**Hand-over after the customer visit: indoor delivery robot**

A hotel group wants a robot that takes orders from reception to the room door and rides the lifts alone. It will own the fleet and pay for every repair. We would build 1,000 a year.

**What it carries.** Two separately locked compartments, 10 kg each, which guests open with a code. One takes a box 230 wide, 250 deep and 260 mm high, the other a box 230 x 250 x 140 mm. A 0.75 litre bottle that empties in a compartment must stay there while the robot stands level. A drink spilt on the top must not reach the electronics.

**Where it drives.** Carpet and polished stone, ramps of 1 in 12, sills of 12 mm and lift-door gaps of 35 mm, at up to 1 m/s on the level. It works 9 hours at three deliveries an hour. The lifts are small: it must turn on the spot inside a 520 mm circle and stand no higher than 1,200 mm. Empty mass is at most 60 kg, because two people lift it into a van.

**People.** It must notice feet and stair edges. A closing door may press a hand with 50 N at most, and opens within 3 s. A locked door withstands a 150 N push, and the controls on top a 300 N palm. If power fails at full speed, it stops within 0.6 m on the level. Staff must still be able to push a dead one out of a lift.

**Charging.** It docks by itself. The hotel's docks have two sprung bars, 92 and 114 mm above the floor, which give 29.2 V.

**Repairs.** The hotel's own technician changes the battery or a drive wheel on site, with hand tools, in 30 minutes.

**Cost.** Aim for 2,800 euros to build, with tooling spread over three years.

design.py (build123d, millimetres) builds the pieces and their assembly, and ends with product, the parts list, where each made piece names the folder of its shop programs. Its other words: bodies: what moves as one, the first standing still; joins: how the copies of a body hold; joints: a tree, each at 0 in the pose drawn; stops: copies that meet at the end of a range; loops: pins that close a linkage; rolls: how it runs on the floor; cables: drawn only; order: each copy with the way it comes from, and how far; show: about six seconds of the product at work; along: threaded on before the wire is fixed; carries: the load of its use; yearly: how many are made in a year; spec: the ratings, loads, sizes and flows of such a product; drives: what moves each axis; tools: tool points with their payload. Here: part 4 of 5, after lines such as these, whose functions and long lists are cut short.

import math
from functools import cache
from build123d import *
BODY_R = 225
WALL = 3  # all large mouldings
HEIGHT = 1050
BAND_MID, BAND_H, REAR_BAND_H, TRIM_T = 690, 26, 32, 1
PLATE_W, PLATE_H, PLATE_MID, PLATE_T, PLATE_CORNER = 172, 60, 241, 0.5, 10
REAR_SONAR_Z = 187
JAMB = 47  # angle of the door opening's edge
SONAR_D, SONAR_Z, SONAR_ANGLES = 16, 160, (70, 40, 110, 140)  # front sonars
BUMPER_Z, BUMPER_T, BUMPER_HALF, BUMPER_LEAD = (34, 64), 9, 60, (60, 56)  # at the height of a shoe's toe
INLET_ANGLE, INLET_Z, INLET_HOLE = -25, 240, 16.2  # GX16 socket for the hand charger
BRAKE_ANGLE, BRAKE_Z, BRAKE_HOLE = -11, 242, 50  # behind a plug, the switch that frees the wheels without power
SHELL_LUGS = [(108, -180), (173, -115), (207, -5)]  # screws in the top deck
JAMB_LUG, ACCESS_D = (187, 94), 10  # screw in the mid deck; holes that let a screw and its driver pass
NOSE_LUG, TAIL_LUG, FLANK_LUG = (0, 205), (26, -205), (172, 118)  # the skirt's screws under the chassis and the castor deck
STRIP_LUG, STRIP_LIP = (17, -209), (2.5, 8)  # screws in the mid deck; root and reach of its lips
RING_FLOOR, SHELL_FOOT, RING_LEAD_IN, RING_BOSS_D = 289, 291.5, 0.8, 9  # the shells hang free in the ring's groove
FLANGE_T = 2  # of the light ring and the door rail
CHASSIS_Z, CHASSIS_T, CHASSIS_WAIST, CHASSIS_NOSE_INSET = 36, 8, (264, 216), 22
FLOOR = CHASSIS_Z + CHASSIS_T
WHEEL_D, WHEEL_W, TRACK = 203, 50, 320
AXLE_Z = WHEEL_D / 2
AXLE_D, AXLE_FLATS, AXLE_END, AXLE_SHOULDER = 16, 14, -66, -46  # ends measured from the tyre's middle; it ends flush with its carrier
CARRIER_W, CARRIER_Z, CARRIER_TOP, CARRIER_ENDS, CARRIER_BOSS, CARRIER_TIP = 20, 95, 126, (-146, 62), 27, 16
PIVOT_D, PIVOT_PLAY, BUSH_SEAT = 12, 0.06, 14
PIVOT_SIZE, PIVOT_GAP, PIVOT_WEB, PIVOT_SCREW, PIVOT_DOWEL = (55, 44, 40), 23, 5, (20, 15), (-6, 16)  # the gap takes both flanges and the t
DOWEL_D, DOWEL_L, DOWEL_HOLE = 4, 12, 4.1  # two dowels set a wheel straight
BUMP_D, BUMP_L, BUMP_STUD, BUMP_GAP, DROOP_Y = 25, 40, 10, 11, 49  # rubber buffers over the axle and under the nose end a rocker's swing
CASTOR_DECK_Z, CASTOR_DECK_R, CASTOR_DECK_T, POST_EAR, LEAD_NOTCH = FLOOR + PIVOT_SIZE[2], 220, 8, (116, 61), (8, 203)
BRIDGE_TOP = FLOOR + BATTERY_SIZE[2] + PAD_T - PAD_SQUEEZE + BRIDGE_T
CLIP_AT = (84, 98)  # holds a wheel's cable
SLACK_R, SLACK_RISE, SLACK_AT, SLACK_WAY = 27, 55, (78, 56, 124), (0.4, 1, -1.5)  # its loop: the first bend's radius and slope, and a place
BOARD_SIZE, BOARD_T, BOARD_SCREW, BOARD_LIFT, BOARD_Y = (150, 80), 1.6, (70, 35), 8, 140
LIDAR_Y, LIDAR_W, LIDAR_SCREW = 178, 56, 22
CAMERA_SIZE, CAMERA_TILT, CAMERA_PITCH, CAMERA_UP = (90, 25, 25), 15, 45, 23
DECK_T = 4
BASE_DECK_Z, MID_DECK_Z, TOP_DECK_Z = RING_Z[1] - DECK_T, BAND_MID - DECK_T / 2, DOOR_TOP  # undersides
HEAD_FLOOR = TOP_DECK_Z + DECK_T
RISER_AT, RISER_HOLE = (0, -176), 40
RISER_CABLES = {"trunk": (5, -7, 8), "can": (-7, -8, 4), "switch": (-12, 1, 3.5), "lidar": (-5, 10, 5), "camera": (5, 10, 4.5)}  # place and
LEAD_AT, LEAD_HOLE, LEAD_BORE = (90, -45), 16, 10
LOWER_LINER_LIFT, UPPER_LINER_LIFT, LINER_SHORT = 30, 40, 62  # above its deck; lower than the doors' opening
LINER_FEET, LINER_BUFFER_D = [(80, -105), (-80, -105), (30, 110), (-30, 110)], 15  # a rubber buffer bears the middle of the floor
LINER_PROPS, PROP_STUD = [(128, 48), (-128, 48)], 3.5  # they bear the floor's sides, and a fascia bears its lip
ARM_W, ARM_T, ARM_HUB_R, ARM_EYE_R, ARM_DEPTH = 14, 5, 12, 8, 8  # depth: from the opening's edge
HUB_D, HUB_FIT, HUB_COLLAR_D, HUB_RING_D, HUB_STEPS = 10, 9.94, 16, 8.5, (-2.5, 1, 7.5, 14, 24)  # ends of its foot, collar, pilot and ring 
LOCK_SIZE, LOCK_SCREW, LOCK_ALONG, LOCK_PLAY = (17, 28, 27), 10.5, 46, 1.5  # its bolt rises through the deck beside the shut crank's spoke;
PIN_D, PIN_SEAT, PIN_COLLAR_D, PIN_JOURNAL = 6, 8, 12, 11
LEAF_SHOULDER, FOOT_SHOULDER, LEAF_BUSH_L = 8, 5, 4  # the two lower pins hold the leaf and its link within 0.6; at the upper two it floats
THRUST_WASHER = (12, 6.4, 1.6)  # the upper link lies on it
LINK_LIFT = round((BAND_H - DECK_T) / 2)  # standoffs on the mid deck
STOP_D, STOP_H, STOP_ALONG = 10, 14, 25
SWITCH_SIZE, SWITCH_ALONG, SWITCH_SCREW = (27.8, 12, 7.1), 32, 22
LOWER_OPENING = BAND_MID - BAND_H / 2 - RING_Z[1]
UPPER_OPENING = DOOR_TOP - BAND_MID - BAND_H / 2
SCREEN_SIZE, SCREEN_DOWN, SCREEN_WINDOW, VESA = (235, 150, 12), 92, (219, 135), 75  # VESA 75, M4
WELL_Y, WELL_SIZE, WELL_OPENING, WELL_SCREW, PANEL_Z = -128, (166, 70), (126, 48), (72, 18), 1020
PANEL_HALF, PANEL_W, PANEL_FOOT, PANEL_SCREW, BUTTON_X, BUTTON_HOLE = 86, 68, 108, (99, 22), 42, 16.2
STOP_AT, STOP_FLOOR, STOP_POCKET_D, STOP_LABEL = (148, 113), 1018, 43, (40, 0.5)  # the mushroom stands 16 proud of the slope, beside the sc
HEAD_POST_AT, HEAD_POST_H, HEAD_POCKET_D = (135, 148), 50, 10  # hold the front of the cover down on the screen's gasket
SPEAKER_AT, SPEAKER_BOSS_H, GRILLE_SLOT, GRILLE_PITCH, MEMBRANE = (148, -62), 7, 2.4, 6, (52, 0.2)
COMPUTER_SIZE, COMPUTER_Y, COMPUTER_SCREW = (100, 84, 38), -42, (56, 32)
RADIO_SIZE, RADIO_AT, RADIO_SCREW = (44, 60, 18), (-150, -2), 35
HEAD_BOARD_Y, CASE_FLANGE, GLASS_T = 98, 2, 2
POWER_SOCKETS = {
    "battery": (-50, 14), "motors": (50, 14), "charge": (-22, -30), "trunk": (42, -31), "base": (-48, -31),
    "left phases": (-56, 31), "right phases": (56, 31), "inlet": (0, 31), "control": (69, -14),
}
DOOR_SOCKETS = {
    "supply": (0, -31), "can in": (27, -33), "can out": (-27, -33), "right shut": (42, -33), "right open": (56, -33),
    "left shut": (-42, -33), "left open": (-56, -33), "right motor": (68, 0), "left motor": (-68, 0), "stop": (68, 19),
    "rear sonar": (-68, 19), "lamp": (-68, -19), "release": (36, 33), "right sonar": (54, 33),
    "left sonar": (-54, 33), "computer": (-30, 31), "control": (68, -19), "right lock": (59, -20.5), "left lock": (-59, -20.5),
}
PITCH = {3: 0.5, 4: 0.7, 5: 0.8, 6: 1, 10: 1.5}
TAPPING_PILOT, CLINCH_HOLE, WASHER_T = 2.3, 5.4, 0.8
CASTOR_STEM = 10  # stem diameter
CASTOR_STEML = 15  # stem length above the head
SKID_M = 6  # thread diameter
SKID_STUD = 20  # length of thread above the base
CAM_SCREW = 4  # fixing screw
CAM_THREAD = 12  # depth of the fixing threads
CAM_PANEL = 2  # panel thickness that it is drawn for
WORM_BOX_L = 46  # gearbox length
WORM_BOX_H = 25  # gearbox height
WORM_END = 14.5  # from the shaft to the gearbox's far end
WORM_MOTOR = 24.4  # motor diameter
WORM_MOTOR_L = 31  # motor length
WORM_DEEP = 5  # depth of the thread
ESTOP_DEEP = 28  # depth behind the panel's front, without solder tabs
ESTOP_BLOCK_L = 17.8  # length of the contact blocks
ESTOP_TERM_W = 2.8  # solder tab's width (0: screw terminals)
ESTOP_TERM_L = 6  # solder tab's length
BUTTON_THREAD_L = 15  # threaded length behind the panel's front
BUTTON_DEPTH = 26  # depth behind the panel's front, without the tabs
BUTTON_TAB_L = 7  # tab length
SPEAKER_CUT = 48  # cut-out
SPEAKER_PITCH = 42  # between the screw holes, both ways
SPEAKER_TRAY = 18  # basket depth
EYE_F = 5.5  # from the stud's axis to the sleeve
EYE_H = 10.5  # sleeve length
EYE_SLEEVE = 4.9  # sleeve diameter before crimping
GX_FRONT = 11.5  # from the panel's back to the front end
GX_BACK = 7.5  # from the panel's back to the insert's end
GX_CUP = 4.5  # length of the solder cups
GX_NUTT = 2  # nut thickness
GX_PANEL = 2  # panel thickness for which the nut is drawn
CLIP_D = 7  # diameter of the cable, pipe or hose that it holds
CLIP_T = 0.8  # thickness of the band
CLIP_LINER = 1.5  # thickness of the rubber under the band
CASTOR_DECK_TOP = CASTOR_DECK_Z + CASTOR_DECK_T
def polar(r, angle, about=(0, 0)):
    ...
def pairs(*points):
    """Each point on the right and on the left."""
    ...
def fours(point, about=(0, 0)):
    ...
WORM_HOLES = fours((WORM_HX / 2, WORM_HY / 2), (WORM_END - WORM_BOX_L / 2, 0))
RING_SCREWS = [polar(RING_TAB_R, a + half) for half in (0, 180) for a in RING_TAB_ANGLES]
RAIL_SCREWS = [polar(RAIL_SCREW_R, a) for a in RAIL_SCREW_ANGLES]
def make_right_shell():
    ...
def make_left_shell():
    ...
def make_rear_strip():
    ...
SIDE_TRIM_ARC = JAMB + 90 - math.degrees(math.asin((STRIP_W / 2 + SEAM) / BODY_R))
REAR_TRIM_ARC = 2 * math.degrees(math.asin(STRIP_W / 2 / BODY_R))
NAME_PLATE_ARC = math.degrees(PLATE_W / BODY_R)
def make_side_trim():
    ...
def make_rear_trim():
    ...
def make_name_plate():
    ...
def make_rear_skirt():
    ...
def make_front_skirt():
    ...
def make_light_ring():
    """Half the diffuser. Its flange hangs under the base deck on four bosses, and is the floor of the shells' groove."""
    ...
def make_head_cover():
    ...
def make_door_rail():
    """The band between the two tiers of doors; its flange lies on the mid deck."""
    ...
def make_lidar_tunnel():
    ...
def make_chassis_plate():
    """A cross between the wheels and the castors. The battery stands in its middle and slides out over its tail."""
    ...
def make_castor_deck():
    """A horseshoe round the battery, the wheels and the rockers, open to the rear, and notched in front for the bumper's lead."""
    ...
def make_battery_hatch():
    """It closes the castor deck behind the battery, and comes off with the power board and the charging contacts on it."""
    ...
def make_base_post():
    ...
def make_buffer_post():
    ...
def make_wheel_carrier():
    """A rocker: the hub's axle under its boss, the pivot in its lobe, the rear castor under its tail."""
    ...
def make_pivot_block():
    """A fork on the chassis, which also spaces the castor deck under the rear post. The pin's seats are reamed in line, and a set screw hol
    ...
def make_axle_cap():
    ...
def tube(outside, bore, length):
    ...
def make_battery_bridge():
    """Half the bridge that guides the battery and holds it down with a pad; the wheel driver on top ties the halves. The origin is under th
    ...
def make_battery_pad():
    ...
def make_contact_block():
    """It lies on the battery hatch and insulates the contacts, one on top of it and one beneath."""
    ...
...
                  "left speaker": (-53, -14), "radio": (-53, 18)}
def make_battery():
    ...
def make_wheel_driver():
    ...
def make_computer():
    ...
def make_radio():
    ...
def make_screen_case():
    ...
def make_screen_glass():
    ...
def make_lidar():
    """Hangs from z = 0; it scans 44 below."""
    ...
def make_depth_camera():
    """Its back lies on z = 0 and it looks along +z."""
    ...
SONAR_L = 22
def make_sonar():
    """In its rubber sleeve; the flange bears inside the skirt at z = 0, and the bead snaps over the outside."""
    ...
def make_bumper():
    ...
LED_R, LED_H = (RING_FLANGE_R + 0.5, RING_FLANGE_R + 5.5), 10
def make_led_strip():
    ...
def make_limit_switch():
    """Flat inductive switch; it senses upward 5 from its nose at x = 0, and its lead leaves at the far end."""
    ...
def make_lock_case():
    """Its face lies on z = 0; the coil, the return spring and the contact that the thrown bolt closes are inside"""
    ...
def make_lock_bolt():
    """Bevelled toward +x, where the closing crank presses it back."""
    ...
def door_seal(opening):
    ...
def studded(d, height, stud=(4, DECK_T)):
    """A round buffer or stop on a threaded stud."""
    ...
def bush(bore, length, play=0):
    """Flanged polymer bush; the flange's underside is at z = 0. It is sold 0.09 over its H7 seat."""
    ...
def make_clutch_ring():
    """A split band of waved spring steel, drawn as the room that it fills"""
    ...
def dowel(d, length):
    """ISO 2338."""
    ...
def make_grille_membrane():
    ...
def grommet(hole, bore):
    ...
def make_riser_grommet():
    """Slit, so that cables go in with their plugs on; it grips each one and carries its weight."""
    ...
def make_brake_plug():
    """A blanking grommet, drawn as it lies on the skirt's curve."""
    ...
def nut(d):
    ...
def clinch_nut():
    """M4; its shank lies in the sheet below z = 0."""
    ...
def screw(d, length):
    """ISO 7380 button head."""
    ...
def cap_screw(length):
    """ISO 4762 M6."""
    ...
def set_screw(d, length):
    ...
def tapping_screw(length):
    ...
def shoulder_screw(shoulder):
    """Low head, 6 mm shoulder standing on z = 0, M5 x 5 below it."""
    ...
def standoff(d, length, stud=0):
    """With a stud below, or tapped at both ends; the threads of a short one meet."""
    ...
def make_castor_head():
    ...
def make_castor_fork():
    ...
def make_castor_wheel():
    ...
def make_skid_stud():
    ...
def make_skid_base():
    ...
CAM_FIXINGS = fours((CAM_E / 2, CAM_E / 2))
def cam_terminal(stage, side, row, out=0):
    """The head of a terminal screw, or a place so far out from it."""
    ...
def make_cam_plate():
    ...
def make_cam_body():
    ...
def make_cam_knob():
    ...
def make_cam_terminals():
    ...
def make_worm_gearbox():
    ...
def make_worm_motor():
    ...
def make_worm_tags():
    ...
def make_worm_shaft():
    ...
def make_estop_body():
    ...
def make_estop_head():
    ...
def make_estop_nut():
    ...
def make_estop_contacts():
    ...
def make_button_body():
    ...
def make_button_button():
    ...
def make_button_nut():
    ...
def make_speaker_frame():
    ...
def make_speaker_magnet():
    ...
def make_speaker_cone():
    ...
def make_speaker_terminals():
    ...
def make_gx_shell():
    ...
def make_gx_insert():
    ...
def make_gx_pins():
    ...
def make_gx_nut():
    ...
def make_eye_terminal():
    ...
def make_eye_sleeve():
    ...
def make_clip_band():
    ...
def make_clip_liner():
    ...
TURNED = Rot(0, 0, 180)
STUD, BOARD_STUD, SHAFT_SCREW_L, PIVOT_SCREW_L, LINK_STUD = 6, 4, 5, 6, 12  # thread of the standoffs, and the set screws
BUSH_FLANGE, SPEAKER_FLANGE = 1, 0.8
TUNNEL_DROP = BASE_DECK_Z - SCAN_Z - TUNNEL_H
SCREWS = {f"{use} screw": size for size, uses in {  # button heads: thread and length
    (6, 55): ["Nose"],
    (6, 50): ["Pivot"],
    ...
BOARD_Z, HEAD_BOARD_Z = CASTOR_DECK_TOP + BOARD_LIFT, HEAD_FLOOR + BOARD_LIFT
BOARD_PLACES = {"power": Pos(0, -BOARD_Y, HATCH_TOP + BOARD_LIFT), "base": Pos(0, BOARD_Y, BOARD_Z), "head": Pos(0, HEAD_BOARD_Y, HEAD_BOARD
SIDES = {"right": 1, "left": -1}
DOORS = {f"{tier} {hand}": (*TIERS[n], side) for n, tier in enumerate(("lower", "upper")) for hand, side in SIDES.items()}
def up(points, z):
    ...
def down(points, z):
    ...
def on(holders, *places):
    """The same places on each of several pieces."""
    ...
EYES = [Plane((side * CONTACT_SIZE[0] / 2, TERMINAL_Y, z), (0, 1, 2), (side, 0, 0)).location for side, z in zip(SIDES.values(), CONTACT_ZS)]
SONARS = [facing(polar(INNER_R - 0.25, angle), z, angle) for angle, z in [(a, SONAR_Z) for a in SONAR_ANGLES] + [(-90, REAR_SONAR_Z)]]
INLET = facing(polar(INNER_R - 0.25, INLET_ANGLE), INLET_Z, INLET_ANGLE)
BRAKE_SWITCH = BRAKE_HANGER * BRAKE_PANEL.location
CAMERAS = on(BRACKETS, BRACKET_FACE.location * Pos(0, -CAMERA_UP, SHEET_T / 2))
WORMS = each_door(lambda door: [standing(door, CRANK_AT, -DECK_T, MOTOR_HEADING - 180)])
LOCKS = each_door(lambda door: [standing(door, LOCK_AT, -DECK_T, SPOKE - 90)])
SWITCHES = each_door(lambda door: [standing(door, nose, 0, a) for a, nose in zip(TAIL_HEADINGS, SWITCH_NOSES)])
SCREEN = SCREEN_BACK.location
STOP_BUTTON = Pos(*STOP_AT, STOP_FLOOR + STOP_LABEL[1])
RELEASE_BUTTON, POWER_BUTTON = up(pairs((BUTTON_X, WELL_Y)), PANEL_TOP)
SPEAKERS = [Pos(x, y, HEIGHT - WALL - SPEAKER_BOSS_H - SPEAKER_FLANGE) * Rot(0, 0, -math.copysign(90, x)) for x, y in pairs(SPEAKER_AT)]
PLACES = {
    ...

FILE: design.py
    "Speaker magnet": SPEAKERS,
    "Speaker cone": SPEAKERS,
    "Speaker terminals": SPEAKERS,
    "Speaker screw": on(SPEAKERS, *down(fours((SPEAKER_PITCH / 2, SPEAKER_PITCH / 2)), 0)),
    "Grille membrane": up(pairs(SPEAKER_AT), HEIGHT - WALL),
    # Skin
    "Front skirt": [Pos()],
    "Rear skirt": [Pos()],
    "Skirt screw": down([NOSE_LUG] + pairs(TAIL_LUG), CHASSIS_Z - WALL) + down(fours(FLANK_LUG), CASTOR_DECK_Z - WALL),
    "Name plate": [Pos(0, 0, PLATE_MID) * Rot(0, 0, -90 - NAME_PLATE_ARC / 2)],
    "Light ring": [Pos(), TURNED],
    "Ring screw": down(RING_SCREWS, RING_FLOOR - FLANGE_T),
    "LED strip": [Pos(0, 0, RING_FLOOR - FLANGE_T)],
    "Right shell": [Pos()],
    "Left shell": [Pos()],
    "Shell screw": up(pairs(*SHELL_LUGS), HEAD_FLOOR + WALL) + up(pairs(JAMB_LUG), MID_DECK_Z + DECK_T + WALL),
    "Rear strip": [Pos()],
    "Strip screw": up(pairs(STRIP_LUG), MID_DECK_Z + DECK_T + WALL),
    "Side trim": [Pos(0, 0, BAND_MID) * Rot(0, 0, start) for start in (JAMB - SIDE_TRIM_ARC, 180 - JAMB)],
    "Rear trim": [Pos(0, 0, BAND_MID) * Rot(0, 0, -90 - REAR_TRIM_ARC / 2)],
    "Door rail": [Pos(0, 0, BAND_MID)],
    "Rail screw": up(RAIL_SCREWS, MID_DECK_Z + DECK_T + FLANGE_T),
    "Head cover": [Pos()],
    "Head post": up(pairs(HEAD_POST_AT), HEAD_FLOOR),
    "Head screw": up(fours(WELL_SCREW, (0, WELL_Y)), PANEL_Z + WALL) + up(pairs(HEAD_POST_AT), HEAD_FLOOR + HEAD_POST_H + WALL),
}

if __name__ == "__main__":
    assembly = Compound(children=[
        *[place * make_chassis_plate() for place in PLACES["Chassis plate"]],  # Chassis plate
        *[place * make_castor_deck() for place in PLACES["Castor deck"]],  # Castor deck
        *[place * tube(12, 6.2, CASTOR_DECK_Z - FLOOR) for place in PLACES["Deck spacer"]],  # Deck spacer
        *[place * make_base_post() for place in PLACES["Base post"]],  # Base post
        *[place * cap_screw(70) for place in PLACES["Post screw"]],  # Post screw
        *[place * screw(*SCREWS["Tail screw"]) for place in PLACES["Tail screw"]],  # Tail screw
        *[place * screw(*SCREWS["Nose screw"]) for place in PLACES["Nose screw"]],  # Nose screw
        *[place * make_castor_head() for place in PLACES["Castor head"]],  # Castor head
        *[place * make_castor_fork() for place in PLACES["Castor fork"]],  # Castor fork
        *[place * make_castor_wheel() for place in PLACES["Castor wheel"]],  # Castor wheel
        *[place * nut(CASTOR_STEM) for place in PLACES["Castor nut"]],  # Castor nut
        *[place * make_skid_stud() for place in PLACES["Skid stud"]],  # Skid stud
        *[place * make_skid_base() for place in PLACES["Skid base"]],  # Skid base
        *[place * nut(SKID_M) for place in PLACES["Skid nut"]],  # Skid nut
        *[place * studded(BUMP_D, BUMP_L, (6, BUMP_STUD)) for place in PLACES["Droop buffer"]],  # Droop buffer
        *[place * make_buffer_post() for place in PLACES["Buffer post"]],  # Buffer post
        *[place * studded(BUMP_D, BUMP_L, (6, BUMP_STUD)) for place in PLACES["Carrier buffer"]],  # Carrier buffer
        *[place * screw(*SCREWS["Buffer post screw"]) for place in PLACES["Buffer post screw"]],  # Buffer post screw
        *[place * make_wheel_carrier() for place in PLACES["Wheel carrier"]],  # Wheel carrier
        *[place * bush(PIVOT_D, CARRIER_W / 2, PIVOT_PLAY) for place in PLACES["Carrier bush"]],  # Carrier bush
        *[place * make_pivot_block() for place in PLACES["Pivot block"]],  # Pivot block
        *[place * dowel(PIVOT_D, PIVOT_SIZE[0]) for place in PLACES["Pivot pin"]],  # Pivot pin
        *[place * set_screw(4, PIVOT_SCREW_L) for place in PLACES["Pivot set screw"]],  # Pivot set screw
        *[place * screw(*SCREWS["Pivot screw"]) for place in PLACES["Pivot screw"]],  # Pivot screw
        *[place * dowel(DOWEL_D, DOWEL_L) for place in PLACES["Pivot dowel"]],  # Pivot dowel
        *[place * make_axle_cap() for place in PLACES["Axle cap"]],  # Axle cap
        *[place * cap_screw(25) for place in PLACES["Cap screw"]],  # Cap screw
        *[place * make_hub_stator() for place in PLACES["Hub stator"]],  # Hub stator
        *[place * make_hub_windings() for place in PLACES["Hub windings"]],  # Hub windings
        *[place * make_hub_encoder() for place in PLACES["Hub encoder"]],  # Hub encoder
        *[place * make_hub_bearing() for place in PLACES["Hub bearing"]],  # Hub bearing
        *[place * make_hub_drum() for place in PLACES["Hub drum"]],  # Hub drum
        *[place * make_hub_cap() for place in PLACES["Hub cap"]],  # Hub cap
        *[place * make_hub_magnets() for place in PLACES["Hub magnets"]],  # Hub magnets
        *[place * make_hub_cover() for place in PLACES["Hub cover"]],  # Hub cover
        *[place * make_hub_tyre() for place in PLACES["Hub tyre"]],  # Hub tyre
        *[place * make_clip_band() for place in PLACES["Clip band"]],  # Clip band
        *[place * make_clip_liner() for place in PLACES["Clip liner"]],  # Clip liner
        *[place * screw(*SCREWS["Clip screw"]) for place in PLACES["Clip screw"]],  # Clip screw
        *[place * make_battery_hatch() for place in PLACES["Battery hatch"]],  # Battery hatch
        *[place * screw(*SCREWS["Hatch screw"]) for place in PLACES["Hatch screw"]],  # Hatch screw
        *[place * make_battery_pad() for place in PLACES["Battery pad"]],  # Battery pad
        *[place * make_battery() for place in PLACES["Battery"]],  # Battery
        *[place * make_battery_bridge() for place in PLACES["Battery bridge"]],  # Battery bridge
        *[place * clinch_nut() for place in PLACES["Bridge nut"]],  # Bridge nut
        *[place * screw(*SCREWS["Bridge screw"]) for place in PLACES["Bridge screw"]],  # Bridge screw
        *[place * make_wheel_driver() for place in PLACES["Wheel driver"]],  # Wheel driver
        *[place * screw(*SCREWS["Driver screw"]) for place in PLACES["Driver screw"]],  # Driver screw
        *[place * make_power_board() for place in PLACES["Power board"]],  # Power board
        *[place * make_door_board() for place in PLACES["Door board"]],  # Door board
        *[place * standoff(3, BOARD_LIFT, BOARD_STUD) for place in PLACES["Board standoff"]],  # Board standoff
        *[place * screw(*SCREWS["Board screw"]) for place in PLACES["Board screw"]],  # Board screw
        *[place * make_contact_block() for place in PLACES["Contact block"]],  # Contact block
        *[place * screw(*SCREWS["Block screw"]) for place in PLACES["Block screw"]],  # Block screw
        *[place * make_charging_contact() for place in PLACES["Charging contact"]],  # Charging contact
        *[place * make_eye_terminal() for place in PLACES["Ring terminal"]],  # Ring terminal
        *[place * make_eye_sleeve() for place in PLACES["Terminal sleeve"]],  # Terminal sleeve
        *[place * screw(*SCREWS["Terminal screw"]) for place in PLACES["Terminal screw"]],  # Terminal screw
        *[place * tapping_screw(19) for place in PLACES["Contact screw"]],  # Contact screw
        *[place * make_gx_shell() for place in PLACES["Charging socket shell"]],  # Charging socket shell
        *[place * make_gx_insert() for place in PLACES["Charging socket insert"]],  # Charging socket insert
        *[place * make_gx_pins() for place in PLACES["Charging socket pins"]],  # Charging socket pins
        *[place * make_gx_nut() for place in PLACES["Charging socket nut"]],  # Charging socket nut
        *[place * make_brake_bracket() for place in PLACES["Brake bracket"]],  # Brake bracket
        *[place * clinch_nut() for place in PLACES["Brake bracket nut"]],  # Brake bracket nut
        *[place * screw(*SCREWS["Brake bracket screw"]) for place in PLACES["Brake bracket screw"]],  # Brake bracket screw
        *[place * make_cam_plate() for place in PLACES["Brake switch plate"]],  # Brake switch plate
        *[place * make_cam_body() for place in PLACES["Brake switch body"]],  # Brake switch body
        *[place * make_cam_knob() for place in PLACES["Brake switch knob"]],  # Brake switch knob
        *[place * make_cam_terminals() for place in PLACES["Brake switch terminals"]],  # Brake switch terminals
        *[place * screw(*SCREWS["Brake switch screw"]) for place in PLACES["Brake switch screw"]],  # Brake switch screw
        *[place * make_brake_plug() for place in PLACES["Brake plug"]],  # Brake plug
        *[place * make_lidar() for place in PLACES["Lidar"]],  # Lidar
        *[place * screw(*SCREWS["Lidar screw"]) for place in PLACES["Lidar screw"]],  # Lidar screw
        *[place * make_lidar_tunnel() for place in PLACES["Lidar tunnel"]],  # Lidar tunnel
        *[place * standoff(4, TUNNEL_DROP, STUD) for place in PLACES["Tunnel standoff"]],  # Tunnel standoff
        *[place * screw(*SCREWS["Tunnel screw"]) for place in PLACES["Tunnel screw"]],  # Tunnel screw
        *[place * make_camera_bracket() for place in PLACES["Camera bracket"]],  # Camera bracket
        *[place * clinch_nut() for place in PLACES["Bracket nut"]],  # Bracket nut
        *[place * screw(*SCREWS["Low bracket screw"]) for place in PLACES["Low bracket screw"]],  # Low bracket screw
        *[place * screw(*SCREWS["High bracket screw"]) for place in PLACES["High bracket screw"]],  # High bracket screw
        *[place * make_depth_camera() for place in PLACES["Depth camera"]],  # Depth camera
        *[place * screw(*SCREWS["Camera screw"]) for place in PLACES["Camera screw"]],  # Camera screw
        *[place * make_sonar() for place in PLACES["Sonar"]],  # Sonar
        *[place * make_bumper() for place in PLACES["Bumper"]],  # Bumper
        *[place * make_base_deck() for place in PLACES["Base deck"]],  # Base deck
        *[place * screw(*SCREWS["Base deck screw"]) for place in PLACES["Base deck screw"]],  # Base deck screw
        *[place * make_lower_upright() for place in PLACES["Lower upright"]],  # Lower upright
        *[place * make_mid_deck() for place in PLACES["Mid deck"]],  # Mid deck
        *[place * make_upper_upright() for place in PLACES["Upper upright"]],  # Upper upright
        *[place * make_top_deck() for place in PLACES["Top deck"]],  # Top deck
        *[place * screw(*SCREWS["Upright foot screw"]) for place in PLACES["Upright foot screw"]],  # Upright foot screw
        *[place * screw(*SCREWS["Upright head screw"]) for place in PLACES["Upright head screw"]],  # Upright head screw
        *[place * make_riser_grommet() for place in PLACES["Riser grommet"]],  # Riser grommet
        *[place * grommet(LEAD_HOLE, LEAD_BORE) for place in PLACES["Lead grommet"]],  # Lead grommet
        *[place * make_lower_liner() for place in PLACES["Lower liner"]],  # Lower liner
        *[place * make_upper_liner() for place in PLACES["Upper liner"]],  # Upper liner
        *[place * standoff(4, LOWER_LINER_LIFT) for place in PLACES["Lower liner standoff"]],  # Lower liner standoff
        *[place * standoff(4, UPPER_LINER_LIFT) for place in PLACES["Upper liner standoff"]],  # Upper liner standoff
        *[place * screw(*SCREWS["Liner screw"]) for place in PLACES["Liner screw"]],  # Liner screw
        *[place * screw(*SCREWS["Liner foot screw"]) for place in PLACES["Liner foot screw"]],  # Liner foot screw
        *[place * studded(LINER_BUFFER_D, LOWER_LINER_LIFT) for place in PLACES["Lower floor buffer"]],  # Lower floor buffer
        *[place * studded(LINER_BUFFER_D, UPPER_LINER_LIFT) for place in PLACES["Upper floor buffer"]],  # Upper floor buffer
        *[place * standoff(4, LOWER_LINER_LIFT, PROP_STUD) for place in PLACES["Lower floor post"]],  # Lower floor post
        *[place * standoff(4, UPPER_LINER_LIFT, PROP_STUD) for place in PLACES["Upper floor post"]],  # Upper floor post
        *[place * make_bay_tray() for place in PLACES["Bay tray"]],  # Bay tray
        *[place * make_deck_fascia() for place in PLACES["Deck fascia"]],  # Deck fascia
        *[place * make_band_fascia() for place in PLACES["Band fascia"]],  # Band fascia
        *[place * screw(*SCREWS["Fascia screw"]) for place in PLACES["Fascia screw"]],  # Fascia screw
        *[place * make_worm_gearbox() for place in PLACES["Door gearbox"]],  # Door gearbox
        *[place * make_worm_motor() for place in PLACES["Door motor"]],  # Door motor
        *[place * make_worm_tags() for place in PLACES["Door motor tags"]],  # Door motor tags
        *[place * make_worm_shaft() for place in PLACES["Door motor shaft"]],  # Door motor shaft
        *[place * screw(*SCREWS["Door motor screw"]) for place in PLACES["Door motor screw"]],  # Door motor screw
        *[place * make_lower_door_shaft() for place in PLACES["Lower door shaft"]],  # Lower door shaft
        *[place * make_upper_door_shaft() for place in PLACES["Upper door shaft"]],  # Upper door shaft
        *[place * make_clutch_hub() for place in PLACES["Clutch hub"]],  # Clutch hub
        *[place * make_clutch_ring() for place in PLACES["Clutch ring"]],  # Clutch ring
        *[place * bush(HUB_D, DECK_T + BUSH_FLANGE) for place in PLACES["Deck bush"]],  # Deck bush
        *[place * set_screw(4, SHAFT_SCREW_L) for place in PLACES["Shaft set screw"]],  # Shaft set screw
        *[place * bush(PIN_D, 10) for place in PLACES["Shaft bush"]],  # Shaft bush
        *[place * make_deck_pin() for place in PLACES["Deck pin"]],  # Deck pin
        *[place * make_door_arm() for place in PLACES["Door arm"]],  # Door arm
        *[place * make_guide_link() for place in PLACES["Guide link"]],  # Guide link
        *[place * bush(PIN_D, 6) for place in PLACES["Link bush"]],  # Link bush
        *[place * make_link_post() for place in PLACES["Link post"]],  # Link post
        *[place * tube(9, 4.3, WASHER_T) for place in PLACES["Link washer"]],  # Link washer
        *[place * screw(*SCREWS["Link screw"]) for place in PLACES["Link screw"]],  # Link screw
        *[place * standoff(4, LINK_LIFT) for place in PLACES["Link standoff"]],  # Link standoff
        *[place * set_screw(4, LINK_STUD) for place in PLACES["Link stud"]],  # Link stud
        *[place * make_lower_leaf() for place in PLACES["Lower leaf"]],  # Lower leaf
        *[place * make_upper_leaf() for place in PLACES["Upper leaf"]],  # Upper leaf
        *[place * door_seal(LOWER_OPENING) for place in PLACES["Lower seal"]],  # Lower seal
        *[place * door_seal(UPPER_OPENING) for place in PLACES["Upper seal"]],  # Upper seal
        *[place * bush(PIN_D, LEAF_BUSH_L) for place in PLACES["Leaf bush"]],  # Leaf bush
        *[place * shoulder_screw(FOOT_SHOULDER) for place in PLACES["Leaf foot pin"]],  # Leaf foot pin
        *[place * shoulder_screw(LEAF_SHOULDER) for place in PLACES["Leaf pin"]],  # Leaf pin
        *[place * tube(*THRUST_WASHER) for place in PLACES["Thrust washer"]],  # Thrust washer
        *[place * studded(STOP_D, STOP_H) for place in PLACES["Door stop"]],  # Door stop
        *[place * make_limit_switch() for place in PLACES["Limit switch"]],  # Limit switch
        *[place * screw(*SCREWS["Switch screw"]) for place in PLACES["Switch screw"]],  # Switch screw
        *[place * make_lock_case() for place in PLACES["Lock case"]],  # Lock case
        *[place * make_lock_bolt() for place in PLACES["Lock bolt"]],  # Lock bolt
        *[place * screw(*SCREWS["Lock screw"]) for place in PLACES["Lock screw"]],  # Lock screw
        *[place * make_computer() for place in PLACES["Computer"]],  # Computer
        *[place * screw(*SCREWS["Computer screw"]) for place in PLACES["Computer screw"]],  # Computer screw
        *[place * make_radio() for place in PLACES["Radio"]],  # Radio
        *[place * screw(*SCREWS["Radio screw"]) for place in PLACES["Radio screw"]],  # Radio screw
        *[place * make_screen_stand() for place in PLACES["Screen stand"]],  # Screen stand
        *[place * screw(*SCREWS["Stand screw"]) for place in PLACES["Stand screw"]],  # Stand screw
        *[place * make_screen_case() for place in PLACES["Screen case"]],  # Screen case
        *[place * make_screen_glass() for place in PLACES["Screen glass"]],  # Screen glass
        *[place * make_screen_gasket() for place in PLACES["Screen gasket"]],  # Screen gasket
        *[place * screw(*SCREWS["Screen screw"]) for place in PLACES["Screen screw"]],  # Screen screw
        *[place * make_button_panel() for place in PLACES["Button panel"]],  # Button panel
        *[place * clinch_nut() for place in PLACES["Panel nut"]],  # Panel nut
        *[place * make_well_gasket() for place in PLACES["Well gasket"]],  # Well gasket
        *[place * screw(*SCREWS["Panel screw"]) for place in PLACES["Panel screw"]],  # Panel screw
        *[place * make_estop_body() for place in PLACES["Stop button body"]],  # Stop button body
        *[place * make_estop_head() for place in PLACES["Stop button head"]],  # Stop button head
        *[place * make_estop_nut() for place in PLACES["Stop button nut"]],  # Stop button nut
        *[place * tube(STOP_LABEL[0], BUTTON_HOLE, STOP_LABEL[1]) for place in PLACES["Stop label"]],  # Stop label
        *[place * make_estop_contacts() for place in PLACES["Stop button contacts"]],  # Stop button contacts
        *[place * make_button_body() for place in PLACES["Release button body"]],  # Release button body
        *[place * make_button_button() for place in PLACES["Release button cap"]],  # Release button cap
        *[place * make_button_nut() for place in PLACES["Release button nut"]],  # Release button nut
        *[place * make_button_body() for place in PLACES["Power button body"]],  # Power button body
        *[place * make_button_button() for place in PLACES["Power button cap"]],  # Power button cap
        *[place * make_button_nut() for place in PLACES["Power button nut"]],  # Power button nut
        *[place * make_speaker_frame() for place in PLACES["Speaker frame"]],  # Speaker frame
        *[place * make_speaker_magnet() for place in PLACES["Speaker magnet"]],  # Speaker magnet
        *[place * make_speaker_cone() for place in PLACES["Speaker cone"]],  # Speaker cone
        *[place * make_speaker_terminals() for place in PLACES["Speaker terminals"]],  # Speaker terminals
        *[place * tapping_screw(6.5) for place in PLACES["Speaker screw"]],  # Speaker screw
        *[place * make_grille_membrane() for place in PLACES["Grille membrane"]],  # Grille membrane
        *[place * make_front_skirt() for place in PLACES["Front skirt"]],  # Front skirt
        *[place * make_rear_skirt() for place in PLACES["Rear skirt"]],  # Rear skirt
        *[place * screw(*SCREWS["Skirt screw"]) for place in PLACES["Skirt screw"]],  # Skirt screw
        *[place * make_name_plate() for place in PLACES["Name plate"]],  # Name plate
        *[place * make_light_ring() for place in PLACES["Light ring"]],  # Light ring
        *[place * screw(*SCREWS["Ring screw"]) for place in PLACES["Ring screw"]],  # Ring screw
        *[place * make_led_strip() for place in PLACES["LED strip"]],  # LED strip
        *[place * make_right_shell() for place in PLACES["Right shell"]],  # Right shell
        *[place * make_left_shell() for place in PLACES["Left shell"]],  # Left shell
        *[place * screw(*SCREWS["Shell screw"]) for place in PLACES["Shell screw"]],  # Shell screw
        *[place * make_rear_strip() for place in PLACES["Rear strip"]],  # Rear strip
        *[place * screw(*SCREWS["Strip screw"]) for place in PLACES["Strip screw"]],  # Strip screw
        *[place * make_side_trim() for place in PLACES["Side trim"]],  # Side trim
        *[place * make_rear_trim() for place in PLACES["Rear trim"]],  # Rear trim
        *[place * make_door_rail() for place in PLACES["Door rail"]],  # Door rail
        *[place * screw(*SCREWS["Rail screw"]) for place in PLACES["Rail screw"]],  # Rail screw
        *[place * make_head_cover() for place in PLACES["Head cover"]],  # Head cover
        *[place * standoff(4, HEAD_POST_H, STUD) for place in PLACES["Head post"]],  # Head post
        *[place * screw(*SCREWS["Head screw"]) for place in PLACES["Head screw"]],  # Head screw
    ])


# ---------------------------------------------------------------- Harness
def spot(place, *offset):
    return tuple((place * Pos(*offset)).position)


def socket(board, name, pin=0):
    x, y = (POWER_SOCKETS if board == "power" else DOOR_SOCKETS)[name]
    return spot(BOARD_PLACES[board], x + pin * (abs(y) > 25), y + pin * (abs(y) < 25), BOARD_T)


def above(point, z):
    return point[0], point[1], z


def driver_plug(name):
    return *DRIVER_PLUGS[name], BRIDGE_TOP + DRIVER_PLUG_Z


def computer_plug(name):
    return COMPUTER_PLUGS[name][0], COMPUTER_PLUGS[name][1] + COMPUTER_Y, HEAD_FLOOR + COMPUTER_PLUG_Z


def route(d, *corners, body="frame"):
    """Points and directions along straight runs, their corners rounded at three and a half diameters."""
    points = [Vector(corner) for corner in corners]
    runs = [(b - a).normalized() for a, b in zip(points, points[1:])]
    way = [(points[0], runs[0])]
    for corner, before, after in zip(points[1:], runs, runs[1:]):
        reach = max(3.5 * d * math.tan(math.radians(before.get_angle(after)) / 2), d)
        way += [(corner - before * reach, before), (corner + after * reach, after)]
    way.append((points[-1], runs[-1]))
    return [[body, [round(v, 2) for v in point], [round(v, 3) for v in run]] for point, run in way]


def cable(d, colour, *corners):
    return {"d": d, "finish": f"{colour} rubber", "through": route(d, *corners)}


def rises(board, name, z, pin=0):
    """The two corners of a lead that leaves a socket upward."""
    start = socket(board, name, pin)
    return [start, above(start, z)]

def wheel_cable(hand):
    """It leaves the hollow axle and arches to its clip, with slack for the rocker's whole swing."""
    side, plug, carrier = SIDES[hand], driver_plug(hand), f"{hand} carrier"
    axle, (x, y), z = TRACK / 2 + AXLE_END, CLIP_AT, CASTOR_DECK_TOP + CLIP_D / 2 + CLIP_LINER + CLIP_T
    loop = [(carrier, (axle, 0, AXLE_Z), (-1, 0, 0)), (carrier, (axle - SLACK_R, *polar(SLACK_R, SLACK_RISE, (0, AXLE_Z))), (0, *polar(1, SLACK_RISE))), ("frame", SLACK_AT, Vector(SLACK_WAY).normalized())]
    moving = [[body, *[[round(v, 2) for v in (side * a, b, c)] for a, b, c in (point, way)]] for body, point, way in loop]
    fixed = route(CLIP_D, (side * x, y - 8, z), (side * x, y + 34, z), (side * (x + 12), y + 34, z + 75), (side * (x + 12), plug[1], plug[2]), plug)
    return {"d": CLIP_D, "finish": "black rubber", "through": moving + fixed}


def door_leads(n, name):
    """Both leads of a door's motor, and the cables of its two limit switches and its lock."""
    face, way, _, side = DOORS[name]
    board, hand = "base" if way > 0 else "head", name.split()[1]
    leads = []
    for pole, colour in ((1, "red"), (-1, "black")):
        tag = (WORM_END - WORM_BOX_L - WORM_MOTOR_L - 8, pole * side * way * WORM_MOTOR * 0.33, -WORM_BOX_H / 2)
        start, out = spot(WORMS[n], *tag), spot(WORMS[n], tag[0] - 14 + 3 * pole, *tag[1:])
        lane, level = side * 86 - side * pole, start[2]
        run = [(lane, 18 + 2 * pole, level), (lane, 100, level), (lane, 100, 200)] if way > 0 else [(side * 160, 33 + pole, level), (lane, 66 + pole, level), (lane, HEAD_BOARD_Y + 2 * pole, level + 15)]
        leads.append(cable(1.6, colour, start, out, *run, *rises(board, f"{hand} motor", OVER_BOARD + 10 if way > 0 else level + 15, 2 * pole)[::-1]))
    for k, end in enumerate(("shut", "open")):
        switch, hole = SWITCHES[2 * n + k], (side * (LEAD_AT[0] + 2.5 - 5 * k), LEAD_AT[1])
        start, out = spot(switch, SWITCH_SIZE[0], 0, 3), spot(switch, SWITCH_SIZE[0] + 9, 0, 3)
        level = 272 + 4 * k if way > 0 else HEAD_FLOOR + 42 + 4 * k
        plug = rises(board, f"{hand} {end}", level)
        run = [] if way > 0 else [(hole[0], -5, level), (plug[0][0], 28, level)]
        lift = [((out[0] + hole[0]) / 2, (out[1] + hole[1]) / 2, face + way * 12), (*hole, face + way * 12)]
        leads.append(cable(2.5, "grey", start, out, *lift, (*hole, level), *run, *plug[::-1]))
    start, level = spot(LOCKS[n], 0, 0, -LOCK_SIZE[2]), 215 if way > 0 else HEAD_FLOOR + 50
    return leads + [cable(3.5, "black", start, above(start, level), *rises(board, f"{hand} lock", level)[::-1])]


def sonar_leads(hand):
    """Each has a loop, so that it is plugged in while the skirt still stands off."""
    side = SIDES[hand]
    near, far = SONARS[:2] if side > 0 else SONARS[2:4]
    entry = spot(near, 0, 0, -42)
    return [
        cable(3, "black", *rises("base", f"{hand} sonar", LOOP_LOW, -1.6 * side), (side * 8, 173, LOOP_LOW), (side * 8, 173, LOOP_HIGH), above(entry, LOOP_HIGH), entry, spot(near, 0, 0, -SONAR_L)),
        cable(3, "black", *rises("base", f"{hand} sonar", LOOP_LOW, 1.6 * side), (side * 115, 160, LOOP_LOW), (side * 115, 160, LOOP_HIGH), (side * 110, 118, LOOP_HIGH), (side * 110, 118, SONAR_Z),
              spot(far, 0, 0, -42), spot(far, 0, 0, -SONAR_L)),
    ]


def speaker_lead(place, hand):
    """Its loop lets the head cover be lifted clear before it is unplugged."""
    side, plug = SIDES[hand], computer_plug(f"{hand} speaker")
    start = spot(place, 0, SPEAKER_FLANGE - SPEAKER_CUT / 2, -SPEAKER_TRAY - 1.25)
    loop = [(side * 108, -135, 1000), (side * 150, -130, HEAD_FLOOR + 12), (side * 150, -72, HEAD_FLOOR + 12)]
    return cable(3, "black", start, (side * 108, *start[1:]), *loop, (side * 108, *plug[1:]), plug)


def brake_terminal(stage, side, row):
    """The two corners of a lead that leaves a terminal of the brake switch: toward the front on side 1, from the upper row if that is 1."""
    return [spot(BRAKE_SWITCH, *cam_terminal(stage, side, row, out)) for out in (0, 22)]


def phase_leads(hand):
    """From a motor's three terminals on the driver to the brake switch, and from there to the relay that shorts them."""
    plug, right = driver_plug(f"{hand} phases"), hand == "right"
    entry, leave = (brake_terminal(2 * right, side, 1) for side in (1, -1))
    z = entry[0][2]
    across = [(80, plug[1], plug[2]), (125, plug[1], z)] if right else [(-74, *plug[1:]), (-74, 86, z - 6), (88, 86, z - 6), (118, 40, z)]
    back = (112, -88, z) if right else (112, -96, z - 10)
    return [cable(4.5, "orange", plug, *across, *entry[::-1]), cable(4.5, "orange", *leave, back, *rises("power", f"{hand} phases", back[2] - 6)[::-1])]


def stop_lead():
    """Its loop lets the head cover be lifted clear before it is unplugged."""
    tabs = spot(STOP_BUTTON, 0, -ESTOP_BLOCK_L / 2 + 0.8 * ESTOP_TERM_W, -ESTOP_DEEP - ESTOP_TERM_L / 3)
    z, plug = tabs[2], rises("head", "stop", tabs[2])
    return cable(3.5, "black", tabs, (tabs[0], -12, z), (122, -12, z), (122, 45, z), (95, 66, z), (95, plug[0][1], z), *plug[::-1])


def button_lead(place, low, lane, name, level):
    """From a button's tags along the top deck to the head's board."""
    side, start = math.copysign(1, lane), spot(place, 0, 0, low)
    plug, run = rises("head", name, level), HEAD_FLOOR + 8 + abs(lane) - 96
    return cable(3.5, "black", start, above(start, run), (lane - side * 26, WELL_Y + 30, run), (lane - side * 26, -25, run), (lane, 0, run), (lane, 60, level), (lane, plug[0][1], level), *plug[::-1])


LANES = {name: (RISER_AT[0] + x, RISER_AT[1] + y) for name, (x, y, _) in RISER_CABLES.items()}
PLUG_LEVEL, OVER_COMPUTER, UNDER_DECK, OVER_BOARD = HEAD_FLOOR + COMPUTER_PLUG_Z, HEAD_FLOOR + 46, BASE_DECK_Z - 12, BOARD_Z + 24
UNDER_RISER, LOOP_LOW, LOOP_HIGH = UNDER_DECK - 12, 140, 215
PACK_PLUGS = {name: spot(PLACES["Battery"][0], *at) for name, at in BATTERY_PLUGS.items()}
POWER_TABS = spot(POWER_BUTTON, 0, 0, -BUTTON_DEPTH - BUTTON_TAB_L)
LIDAR_PLUG = spot(PLACES["Lidar"][0], 0, -LIDAR_W / 2 - 5, -14)
CAMERA_PLUGS = [spot(camera, CAMERA_SIZE[0] / 2, 0, 8) for camera in CAMERAS]
RADIO_PLUG = (RADIO_AT[0] + RADIO_SIZE[0] / 2, computer_plug("radio")[1], HEAD_FLOOR + RADIO_SIZE[2] / 2)
BUMPER_PLUG = (BUMPER_LEAD[0], math.sqrt(BODY_R**2 - BUMPER_LEAD[0] ** 2), BUMPER_LEAD[1])
LED_Z = RING_FLOOR - FLANGE_T - LED_H / 2

CABLES = [
    cable(7, "red", *rises("power", "battery", PACK_PLUGS["power"][2]), (PACK_PLUGS["power"][0], -88, PACK_PLUGS["power"][2]), PACK_PLUGS["power"]),
    cable(7, "red", *rises("power", "motors", 160), (driver_plug("supply")[0], -126, 210), (driver_plug("supply")[0], -126, driver_plug("supply")[2]), driver_plug("supply")),
    *[cable(3, colour, spot(eye, EYE_F + EYE_H, 0, EYE_SLEEVE / 2), spot(eye, reach, 0, EYE_SLEEVE / 2), *rises("power", "charge", spot(eye, reach, 0, 0)[2], pin)[::-1])
      for eye, colour, pin, reach in zip(EYES, ("red", "black"), (2.5, -2.5), (30, 42))],
    cable(6, "black", *rises("power", "base", UNDER_DECK), *rises("base", "supply", UNDER_DECK)[::-1]),
    cable(8, "black", *rises("power", "trunk", 160), (*LANES["trunk"], 230), (*LANES["trunk"], OVER_COMPUTER), (24, -110, OVER_COMPUTER), *rises("head", "supply", OVER_COMPUTER)[::-1]),
    *[wheel_cable(hand) for hand in SIDES],
    *[lead for hand in SIDES for lead in phase_leads(hand)],
    cable(3, "black", *brake_terminal(3, 1, -1), (116, 24, 231), (106, 50, 190), (106, 150, 190), *rises("base", "stop", 190, -3)[::-1]),
    cable(3.5, "grey", *rises("power", "control", 170), (76, -95, 170), (76, 90, 170), *rises("base", "control", 170)[::-1]),
    cable(4, "red", spot(INLET, 0, 0, -GX_BACK - GX_CUP), spot(INLET, 0, 0, -45), (110, -165, INLET_Z), (70, -175, 200), (12, -150, 165), *rises("power", "inlet", 165)[::-1]),
    cable(4, "blue", computer_plug("can"), (27, 22, PLUG_LEVEL), (27, 42, PLUG_LEVEL + 16), *rises("head", "can in", PLUG_LEVEL + 16)[::-1]),
    cable(4, "blue", *rises("head", "can out", OVER_COMPUTER), (-24, -110, OVER_COMPUTER), (*LANES["can"], OVER_COMPUTER), (*LANES["can"], driver_plug("can in")[2]),
          (driver_plug("can in")[0], -100, driver_plug("can in")[2]), driver_plug("can in")),
    cable(4, "blue", driver_plug("can out"), (driver_plug("can out")[0], 107, driver_plug("can out")[2]), *rises("base", "can in", OVER_BOARD + 14)[::-1]),
    cable(5, "grey", LIDAR_PLUG, (0, 122, LIDAR_PLUG[2]), (14, 70, UNDER_DECK), (14, -100, UNDER_DECK), (*LANES["lidar"], UNDER_RISER), (*LANES["lidar"], PLUG_LEVEL),
          (computer_plug("lidar")[0], -110, PLUG_LEVEL), computer_plug("lidar")),
    cable(4.5, "black", CAMERA_PLUGS[0], (82, *CAMERA_PLUGS[0][1:]), (78, 150, 175), (34, 130, 200), (34, 122, UNDER_DECK), (34, -110, UNDER_DECK), (*LANES["camera"], UNDER_RISER),
          (*LANES["camera"], PLUG_LEVEL), (computer_plug("low camera")[0], -125, PLUG_LEVEL), computer_plug("low camera")),
    cable(4.5, "black", CAMERA_PLUGS[1], (64, *CAMERA_PLUGS[1][1:]), (93, 165, PLUG_LEVEL), (93, 72, PLUG_LEVEL), (112, 45, PLUG_LEVEL), (112, *computer_plug("high camera")[1:]), computer_plug("high camera")),
    cable(5, "black", spot(SCREEN, 73, -SCREEN_SIZE[1] / 2, 4), spot(SCREEN, 73, -SCREEN_SIZE[1] / 2 - 18, 4), (73, computer_plug("screen")[1], PLUG_LEVEL + 42),
          (73, *computer_plug("screen")[1:]), computer_plug("screen")),
    cable(4, "red", *rises("head", "computer", PLUG_LEVEL + 14), (-35, 80, PLUG_LEVEL + 14), (-35, 42, PLUG_LEVEL + 14), (computer_plug("supply")[0], 22, PLUG_LEVEL), computer_plug("supply")),
    cable(4, "black", RADIO_PLUG, (-106, *RADIO_PLUG[1:]), (-84, *computer_plug("radio")[1:]), computer_plug("radio")),
    *[speaker_lead(place, hand) for place, hand in zip(SPEAKERS, SIDES)],
    stop_lead(),
    button_lead(RELEASE_BUTTON, -BUTTON_DEPTH - BUTTON_TAB_L, 100, "release", PLUG_LEVEL + 19),
    cable(3.5, "black", POWER_TABS, above(POWER_TABS, PLUG_LEVEL - 4), (*LANES["switch"], PLUG_LEVEL - 4), (*LANES["switch"], PACK_PLUGS["switch"][2]),
          (PACK_PLUGS["switch"][0], -100, PACK_PLUGS["switch"][2]), PACK_PLUGS["switch"]),
    *[lead for n, name in enumerate(DOORS) for lead in door_leads(n, name)],
    *[lead for hand in SIDES for lead in sonar_leads(hand)],
    cable(3, "black", *rises("base", "rear sonar", REAR_SONAR_Z), (-73, 90, REAR_SONAR_Z), (-73, -170, REAR_SONAR_Z), (-73, -170, 250), (-25, -150, 250), (-25, -150, REAR_SONAR_Z),
          (0, -165, REAR_SONAR_Z), spot(SONARS[4], 0, 0, -SONAR_L)),
    cable(3, "black", BUMPER_PLUG, (BUMPER_LEAD[0], LEAD_NOTCH[1] + 2, BUMPER_LEAD[1]), (BUMPER_LEAD[0], LEAD_NOTCH[1] + 2, 135), (95, 180, 150), (95, 175, LOOP_HIGH),
          *rises("base", "stop", LOOP_HIGH)[::-1]),
    *[cable(1.6, colour, *rises("base", "lamp", 160, 1.25 * pole), (-92 + pole, 80, 200), (-92 + pole, -10 + pole, 245), (-180, -10 + pole, LED_Z), (-LED_R[0], 1.25 * pole - 8, LED_Z))
      for pole, colour in ((1, "red"), (-1, "black"))],
]


# ---------------------------------------------------------------- Product
def copies(name, *numbers):
    return [f"{name}-{n}" for n in numbers or range(1, len(PLACES[name]) + 1)]


def every(*names):
    return [copy for name in names for copy in copies(name)]


def share(n, of, *names):
    """The n-th of so many equal shares of each piece's copies, counted from 0."""
    return [copy for name in names for each in [len(PLACES[name]) // of] for copy in copies(name)[n * each:(n + 1) * each]]


def of_door(n, name):
    """The copy of a piece that comes in a lower and an upper size."""
    return f"{('Lower', 'Upper')[n // 2]} {name}-{n % 2 + 1}"


def made(name, material, finish, **more):
    return {name: {"folder": name.lower().replace(" ", "_"), "material": material, "finish": finish, **more}}


def bought(name, sold_as, material, finish, grams, **more):
    return {name: {"bought": sold_as, "material": material, "finish": finish, "grams": grams, **more}}


def standard(sold_as, *names):
    return {name: {"bought": sold_as} for name in names}


def thread(male, d, start, end, at=(0, 0), pitch=None):
    return {"male": male, "d": d, "pitch": pitch or PITCH[d], "from": [*at, start], "to": [*at, end]}


def standoff_entry(name, d, length, grams, stud=0):
    sold_as = f"male-female hexagon standoff M{d} x {length} + {stud}, brass" if stud else f"hexagon standoff M{d} x {length}, tapped at both ends, brass"
    deep = 2 * d - 0.5
    ends = [thread(True, d, 0, -stud) if stud else thread(False, d, 0, deep), thread(False, d, length, length - deep)]
    return bought(name, sold_as, "brass", "nickel", grams, threads=ends if stud or length > 2 * deep else [thread(False, d, 0, length)])


def button_entries(use):
    sold_as = "panel push button 16 mm, momentary, flush, 3 A, IP65"
    return {
        **bought(f"{use} button body", sold_as, "stainless steel", "stainless steel", 13.7, threads=[thread(True, 16, 0, -BUTTON_THREAD_L, pitch=1)]),
        **bought(f"{use} button cap", sold_as, "stainless steel", "stainless steel", 2.3),
        **bought(f"{use} button nut", sold_as, "brass", "nickel", 2.4, threads=[thread(False, 16, -2, -5, pitch=1)]),
    }


def buffer_entry(name, d, height, grams):
    return bought(name, f"rubber buffer with stud {d} x {height}, M4 x 4", "rubber", "black rubber", grams, threads=[thread(True, 4, 0, -DECK_T)])


HUB = "brushless hub servo motor 8 inch, 24 V 250 W, 7 N m, with encoder, IP67"
CASTOR = "swivel castor with stem M10 x 15, 63 x 22 rubber, trail 15, 40 kg"
SKID = "levelling foot, fixed base M6 x 20, base 20, 40 kg"
CAM = "rotary cam switch 16 A, 2 positions 0-1, 8-pole, plate 48 x 48"
WORM = "worm gear motor 24 V 10 rpm, 1 N m, 46 x 32, shaft 6 mm"
LOCK = "solenoid latch bolt 12 V 5 W, bolt 8 mm, stroke 7 mm, spring locked, holds 500 N, with bolt-monitoring contact"
GX16 = "GX aviation connector, 16 mm panel socket, 2 pins, 125 V, 7 A"
ESTOP = "emergency stop button 16 mm, 30 mm head, twist release, 2 NC, 3 A, IP65"
SEAL = "self-adhesive foam strip 3 x 3, soft semi-closed-cell EPDM, 5 kPa at half its height"
CLIP = "P-clip 7 mm, band 12 wide, rubber-lined steel, M5"
SPEAKER = "full-range loudspeaker 52 x 52 x 32, 4 ohm, 5 W"
TOUCH_SCREEN = "capacitive touch screen 10.1 inch, 12 V 5 W, VESA 75"
EYE = "crimp ring terminal M3 with offset tongue, blue, 1.5-2.5 mm2"
BUMP = f"rubber buffer with stud {BUMP_D} x {BUMP_L}, M6 x {BUMP_STUD}, 70 Shore A"
POLYMER = "filled pa6 with solid lubricant"
WHITE, BLACK, GREY, STEEL = "#e9e9e4 plastic", "#0c0c0e plastic", "#85878a plastic", "zinc steel"

PIECES = {
    **made("Chassis plate", "mild steel S235", "black paint"),
    **made("Castor deck", "mild steel S235", "black paint"),
    **made("Battery hatch", "mild steel S235", "black paint"),
    **made("Base post", "aluminium 6061-T6", "aluminium"),
    **made("Buffer post", "aluminium 6061-T6", "aluminium"),
    **made("Wheel carrier", "aluminium 6061-T6", "aluminium"),
    **made("Pivot block", "aluminium 6061-T6", "aluminium"),
    **made("Axle cap", "mild steel S235", STEEL),
    **made("Battery pad", "foam", "black foam"),
    **made("Battery bridge", "galvanised steel DX51D", STEEL),
    **made("Power board", "FR4", "green"),
    **made("Door board", "FR4", "green"),
    **made("Contact block", "acetal (POM)", BLACK),
    **made("Charging contact", "brass C360", "nickel"),
    **made("Lidar tunnel", "ABS", BLACK),
    **made("Camera bracket", "galvanised steel DX51D", STEEL),
    **made("Brake bracket", "galvanised steel DX51D", STEEL),
    **made("Base deck", "aluminium 5052-H32", "aluminium"),
    **made("Mid deck", "aluminium 5052-H32", "aluminium"),
    **made("Top deck", "aluminium 5052-H32", "aluminium"),
    **made("Lower upright", "aluminium 6063-T6", "aluminium"),
    **made("Upper upright", "aluminium 6063-T6", "aluminium"),
    **made("Lower liner", "ABS", "#b9bbbd plastic"),
    **made("Upper liner", "ABS", "#b9bbbd plastic"),
    **made("Bay tray", "ABS", GREY),
    **made("Deck fascia", "ABS", GREY),
    **made("Band fascia", "ABS", GREY),
    **made("Lower door shaft", "mild steel S235", STEEL),
    **made("Upper door shaft", "mild steel S235", STEEL),
    **made("Clutch hub", "stainless steel 303", "stainless steel"),
    **made("Door arm", "structural steel S355", STEEL),
    **made("Guide link", "structural steel S355", STEEL),
    **made("Link post", "stainless steel 303", "stainless steel"),
    **made("Deck pin", "stainless steel 303", "stainless steel"),
    **made("Lower leaf", "ABS", WHITE),
    **made("Upper leaf", "ABS", WHITE),
    **made("Screen stand", "galvanised steel DX51D", STEEL),
    **made("Screen gasket", "foam", "black foam"),
    **made("Well gasket", "foam", "black foam"),
    **made("Button panel", "steel DC01", "black paint"),
    **made("Front skirt", "ABS", WHITE),
    **made("Rear skirt", "ABS", WHITE),
    **made("Name plate", "PET", "#17407a plastic"),
    **made("Light ring", "PC", "#7df0f0 plastic"),
    **made("Right shell", "ABS", WHITE),
    **made("Left shell", "ABS", WHITE),
    **made("Rear strip", "ABS", WHITE),
    **made("Side trim", "ABS", GREY),
    **made("Rear trim", "ABS", GREY),
    **made("Door rail", "ABS", GREY),
    **made("Head cover", "PC-ABS", BLACK),
    **bought("Hub stator", HUB, "steel", "steel", 1150),
    **bought("Hub windings", HUB, "copper", "copper", 380),
    **bought("Hub encoder", HUB, "FR4", "green plastic", 20),
    **bought("Hub bearing", HUB, "steel", "steel", 69),
    **bought("Hub drum", HUB, "steel", "black paint", 570),
    **bought("Hub cap", HUB, "aluminium", "black paint", 215),
    **bought("Hub magnets", HUB, "steel", "nickel", 300),
    **bought("Hub cover", HUB, "aluminium", "black paint", 230),
    **bought("Hub tyre", HUB, "rubber", "black rubber", 760),
    **bought("Castor head", CASTOR, "steel", STEEL, 45, threads=[thread(True, CASTOR_STEM, 0, CASTOR_STEML)]),
    **bought("Castor fork", CASTOR, "steel", STEEL, 66),
    **bought("Castor wheel", CASTOR, "rubber", "black rubber", 58),
    **bought("Skid stud", SKID, "zinc steel", STEEL, 5.3, threads=[thread(True, SKID_M, 0, SKID_STUD)]),
    **bought("Skid base", SKID, "PA6", BLACK, 1.5),
    **bought("Brake switch plate", CAM, "ABS", GREY, 9),
    **bought("Brake switch body", CAM, "PA6", BLACK, 94, threads=[thread(False, CAM_SCREW, -CAM_PANEL, -CAM_PANEL - CAM_THREAD, hole) for hole in CAM_FIXINGS]),
    **bought("Brake switch knob", CAM, "PA6", BLACK, 8),
    **bought("Brake switch terminals", CAM, "zinc steel", STEEL, 11),
    **bought("Brake plug", f"rubber blanking grommet for a {BRAKE_HOLE} mm hole, 3 mm panel", "rubber", "#e9e9e4 rubber", 7),
    **bought("Door gearbox", WORM, "zinc alloy", "zinc", 95, threads=[thread(False, 3, 0, -WORM_DEEP, hole) for hole in WORM_HOLES]),
    **bought("Door motor", WORM, "steel", STEEL, 52),
    **bought("Door motor tags", WORM, "brass", "brass", 0.22),
    **bought("Door motor shaft", WORM, "steel", "steel", 8.6),
    **bought("Lock case", LOCK, "steel", STEEL, 62, threads=[thread(False, 3, 0, -6, (0, way * LOCK_SCREW)) for way in (1, -1)]),
    **bought("Lock bolt", LOCK, "steel", "nickel", 10),
    **bought("Clutch ring", "tolerance ring 10 x 10, slipping at 1.5 N m", "stainless spring steel 301", "stainless steel", 0.5),
    **bought("Battery", "LiFePO4 battery pack 25.6 V 25 Ah, with protection board, 40 A fuse, thermistor, handle and on-off input for a 3 s press; takes charge while off", "ABS", "#2456a8 plastic", 5600),
    **bought("Wheel driver", "two-channel hub servo driver 24 V, 2 x 15 A, 30 A peak, CAN", "aluminium", "black paint", 430),
    **bought("Computer", "navigation computer 12 V 15 W with inertial unit, CAN, audio amplifier and fan", "aluminium", "dark grey paint", 420),
    **bought("Radio", "Wi-Fi, 4G and LoRa radio module 5 V 3 W, USB, with aerials", "ABS", BLACK, 70),
    **bought("Screen case", TOUCH_SCREEN, "aluminium", "black paint", 380, threads=[thread(False, 4, 0, 6, hole) for hole in fours((VESA / 2, VESA / 2))]),
    **bought("Screen glass", TOUCH_SCREEN, "glass", "#10151c plastic", 170),
    **bought("Lidar", "time-of-flight lidar sensor 270 degrees, 25 m, 12 V 2 W", "PC", BLACK, 160, threads=[thread(False, 3, 0, -6, hole) for hole in fours((LIDAR_SCREW, LIDAR_SCREW))]),
    **bought("Depth camera", "stereo depth camera 90 x 25 x 25, USB 3, 5 V 2 W", "aluminium", "dark grey paint", 72, threads=[thread(False, 3, 0, 5, hole) for hole in pairs((CAMERA_PITCH / 2, 0))]),
    **bought("Sonar", "ultrasonic distance sensor 16 mm in a rubber sleeve, 12 V 0.2 W, RS485", "rubber", "black rubber", 12),
    **bought("Bumper", "switching safety edge 30 x 9 x 470, self-adhesive, with 8k2 end resistor", "rubber", "black rubber", 110),
    **bought("LED strip", "side-emitting cyan LED strip 10 x 5, 12 V 9 W, self-adhesive", "silicone", "#7df0f0 plastic", 70),
    **bought("Limit switch", "flat inductive proximity switch 27.8 x 12 x 7.1, 12 V, NPN, senses 4 mm", "ABS", "#e0a010 plastic", 8),
    **bought("Stop button body", ESTOP, "PA6", BLACK, 5, threads=[thread(True, 16, -0.5, -9.5, pitch=1)]),
    **bought("Stop button head", ESTOP, "PC", "red plastic", 6),
    **bought("Stop button nut", ESTOP, "PA6", BLACK, 1.5, threads=[thread(False, 16, -2, -5.9, pitch=1)]),
    **bought("Stop button contacts", ESTOP, "PA6", BLACK, 5),
    **bought("Stop label", "yellow legend plate 40 mm for a 16 mm stop button, blank", "PET", "yellow plastic", 0.7),
    **button_entries("Release"),
    **button_entries("Power"),
    **bought("Speaker frame", SPEAKER, "steel", STEEL, 67),
    **bought("Speaker magnet", SPEAKER, "ferrite", "dark grey paint", 37),
    **bought("Speaker cone", SPEAKER, "card", BLACK, 1.4, flexible=True),
    **bought("Speaker terminals", SPEAKER, "brass", "brass", 0.4),
    **bought("Grille membrane", "self-adhesive acoustic membrane 52 mm, waterproof", "PET", BLACK, 0.3, flexible=True),
    **bought("Charging socket shell", GX16, "zinc alloy", "nickel", 9.6, threads=[thread(True, 16, 0, GX_FRONT, pitch=1)]),
    **bought("Charging socket insert", GX16, "phenolic", BLACK, 1.2),
    **bought("Charging socket pins", GX16, "brass", "brass", 0.91),
    **bought("Charging socket nut", GX16, "brass", "nickel", 1.4, threads=[thread(False, 16, GX_PANEL, GX_PANEL + GX_NUTT, pitch=1)]),
    **bought("Ring terminal", EYE, "copper", "tin", 0.59),
    **bought("Terminal sleeve", EYE, "PVC", "blue plastic", 0.09),
    **bought("Carrier bush", "flanged plain bush 12 x 14 x 10, flange 20, plastic", POLYMER, GREY, 0.83),
    **bought("Deck bush", "flanged plain bush 10 x 12 x 5, flange 18, plastic", POLYMER, GREY, 0.47),
    **bought("Shaft bush", "flanged plain bush 6 x 8 x 10, flange 12, plastic", POLYMER, GREY, 0.41),
    **bought("Leaf bush", "flanged plain bush 6 x 8 x 4, flange 12, plastic", POLYMER, GREY, 0.22),
    **bought("Link bush", "flanged plain bush 6 x 8 x 6, flange 12, plastic", POLYMER, GREY, 0.28),
    **bought("Leaf foot pin", f"low-head shoulder screw 6 x {FOOT_SHOULDER}, M5 x 5", "stainless steel", "stainless steel", 2.9, threads=[thread(True, 5, 0, -ARM_T)]),
    **bought("Leaf pin", f"low-head shoulder screw 6 x {LEAF_SHOULDER}, M5 x 5", "stainless steel", "stainless steel", 3.6, threads=[thread(True, 5, 0, -ARM_T)]),
    **bought("Deck spacer", f"aluminium round spacer M6 x {CASTOR_DECK_Z - FLOOR}, plain, outside 12", "aluminium", "aluminium", 8.9),
    **bought("Clip band", CLIP, "zinc steel", STEEL, 4.7),
    **bought("Clip liner", CLIP, "rubber", "black rubber", 0.8),
    **bought("Door stop", f"stop pin {STOP_D} x {STOP_H}, steel with a urethane sleeve, M4 x 4", "steel", "black rubber", 5.5, threads=[thread(True, 4, 0, -DECK_T)]),
    **bought("Carrier buffer", BUMP, "rubber", "black rubber", 30, threads=[thread(True, 6, 0, -BUMP_STUD)]),
    **bought("Droop buffer", BUMP, "rubber", "black rubber", 30, threads=[thread(True, 6, 0, -BUMP_STUD)]),
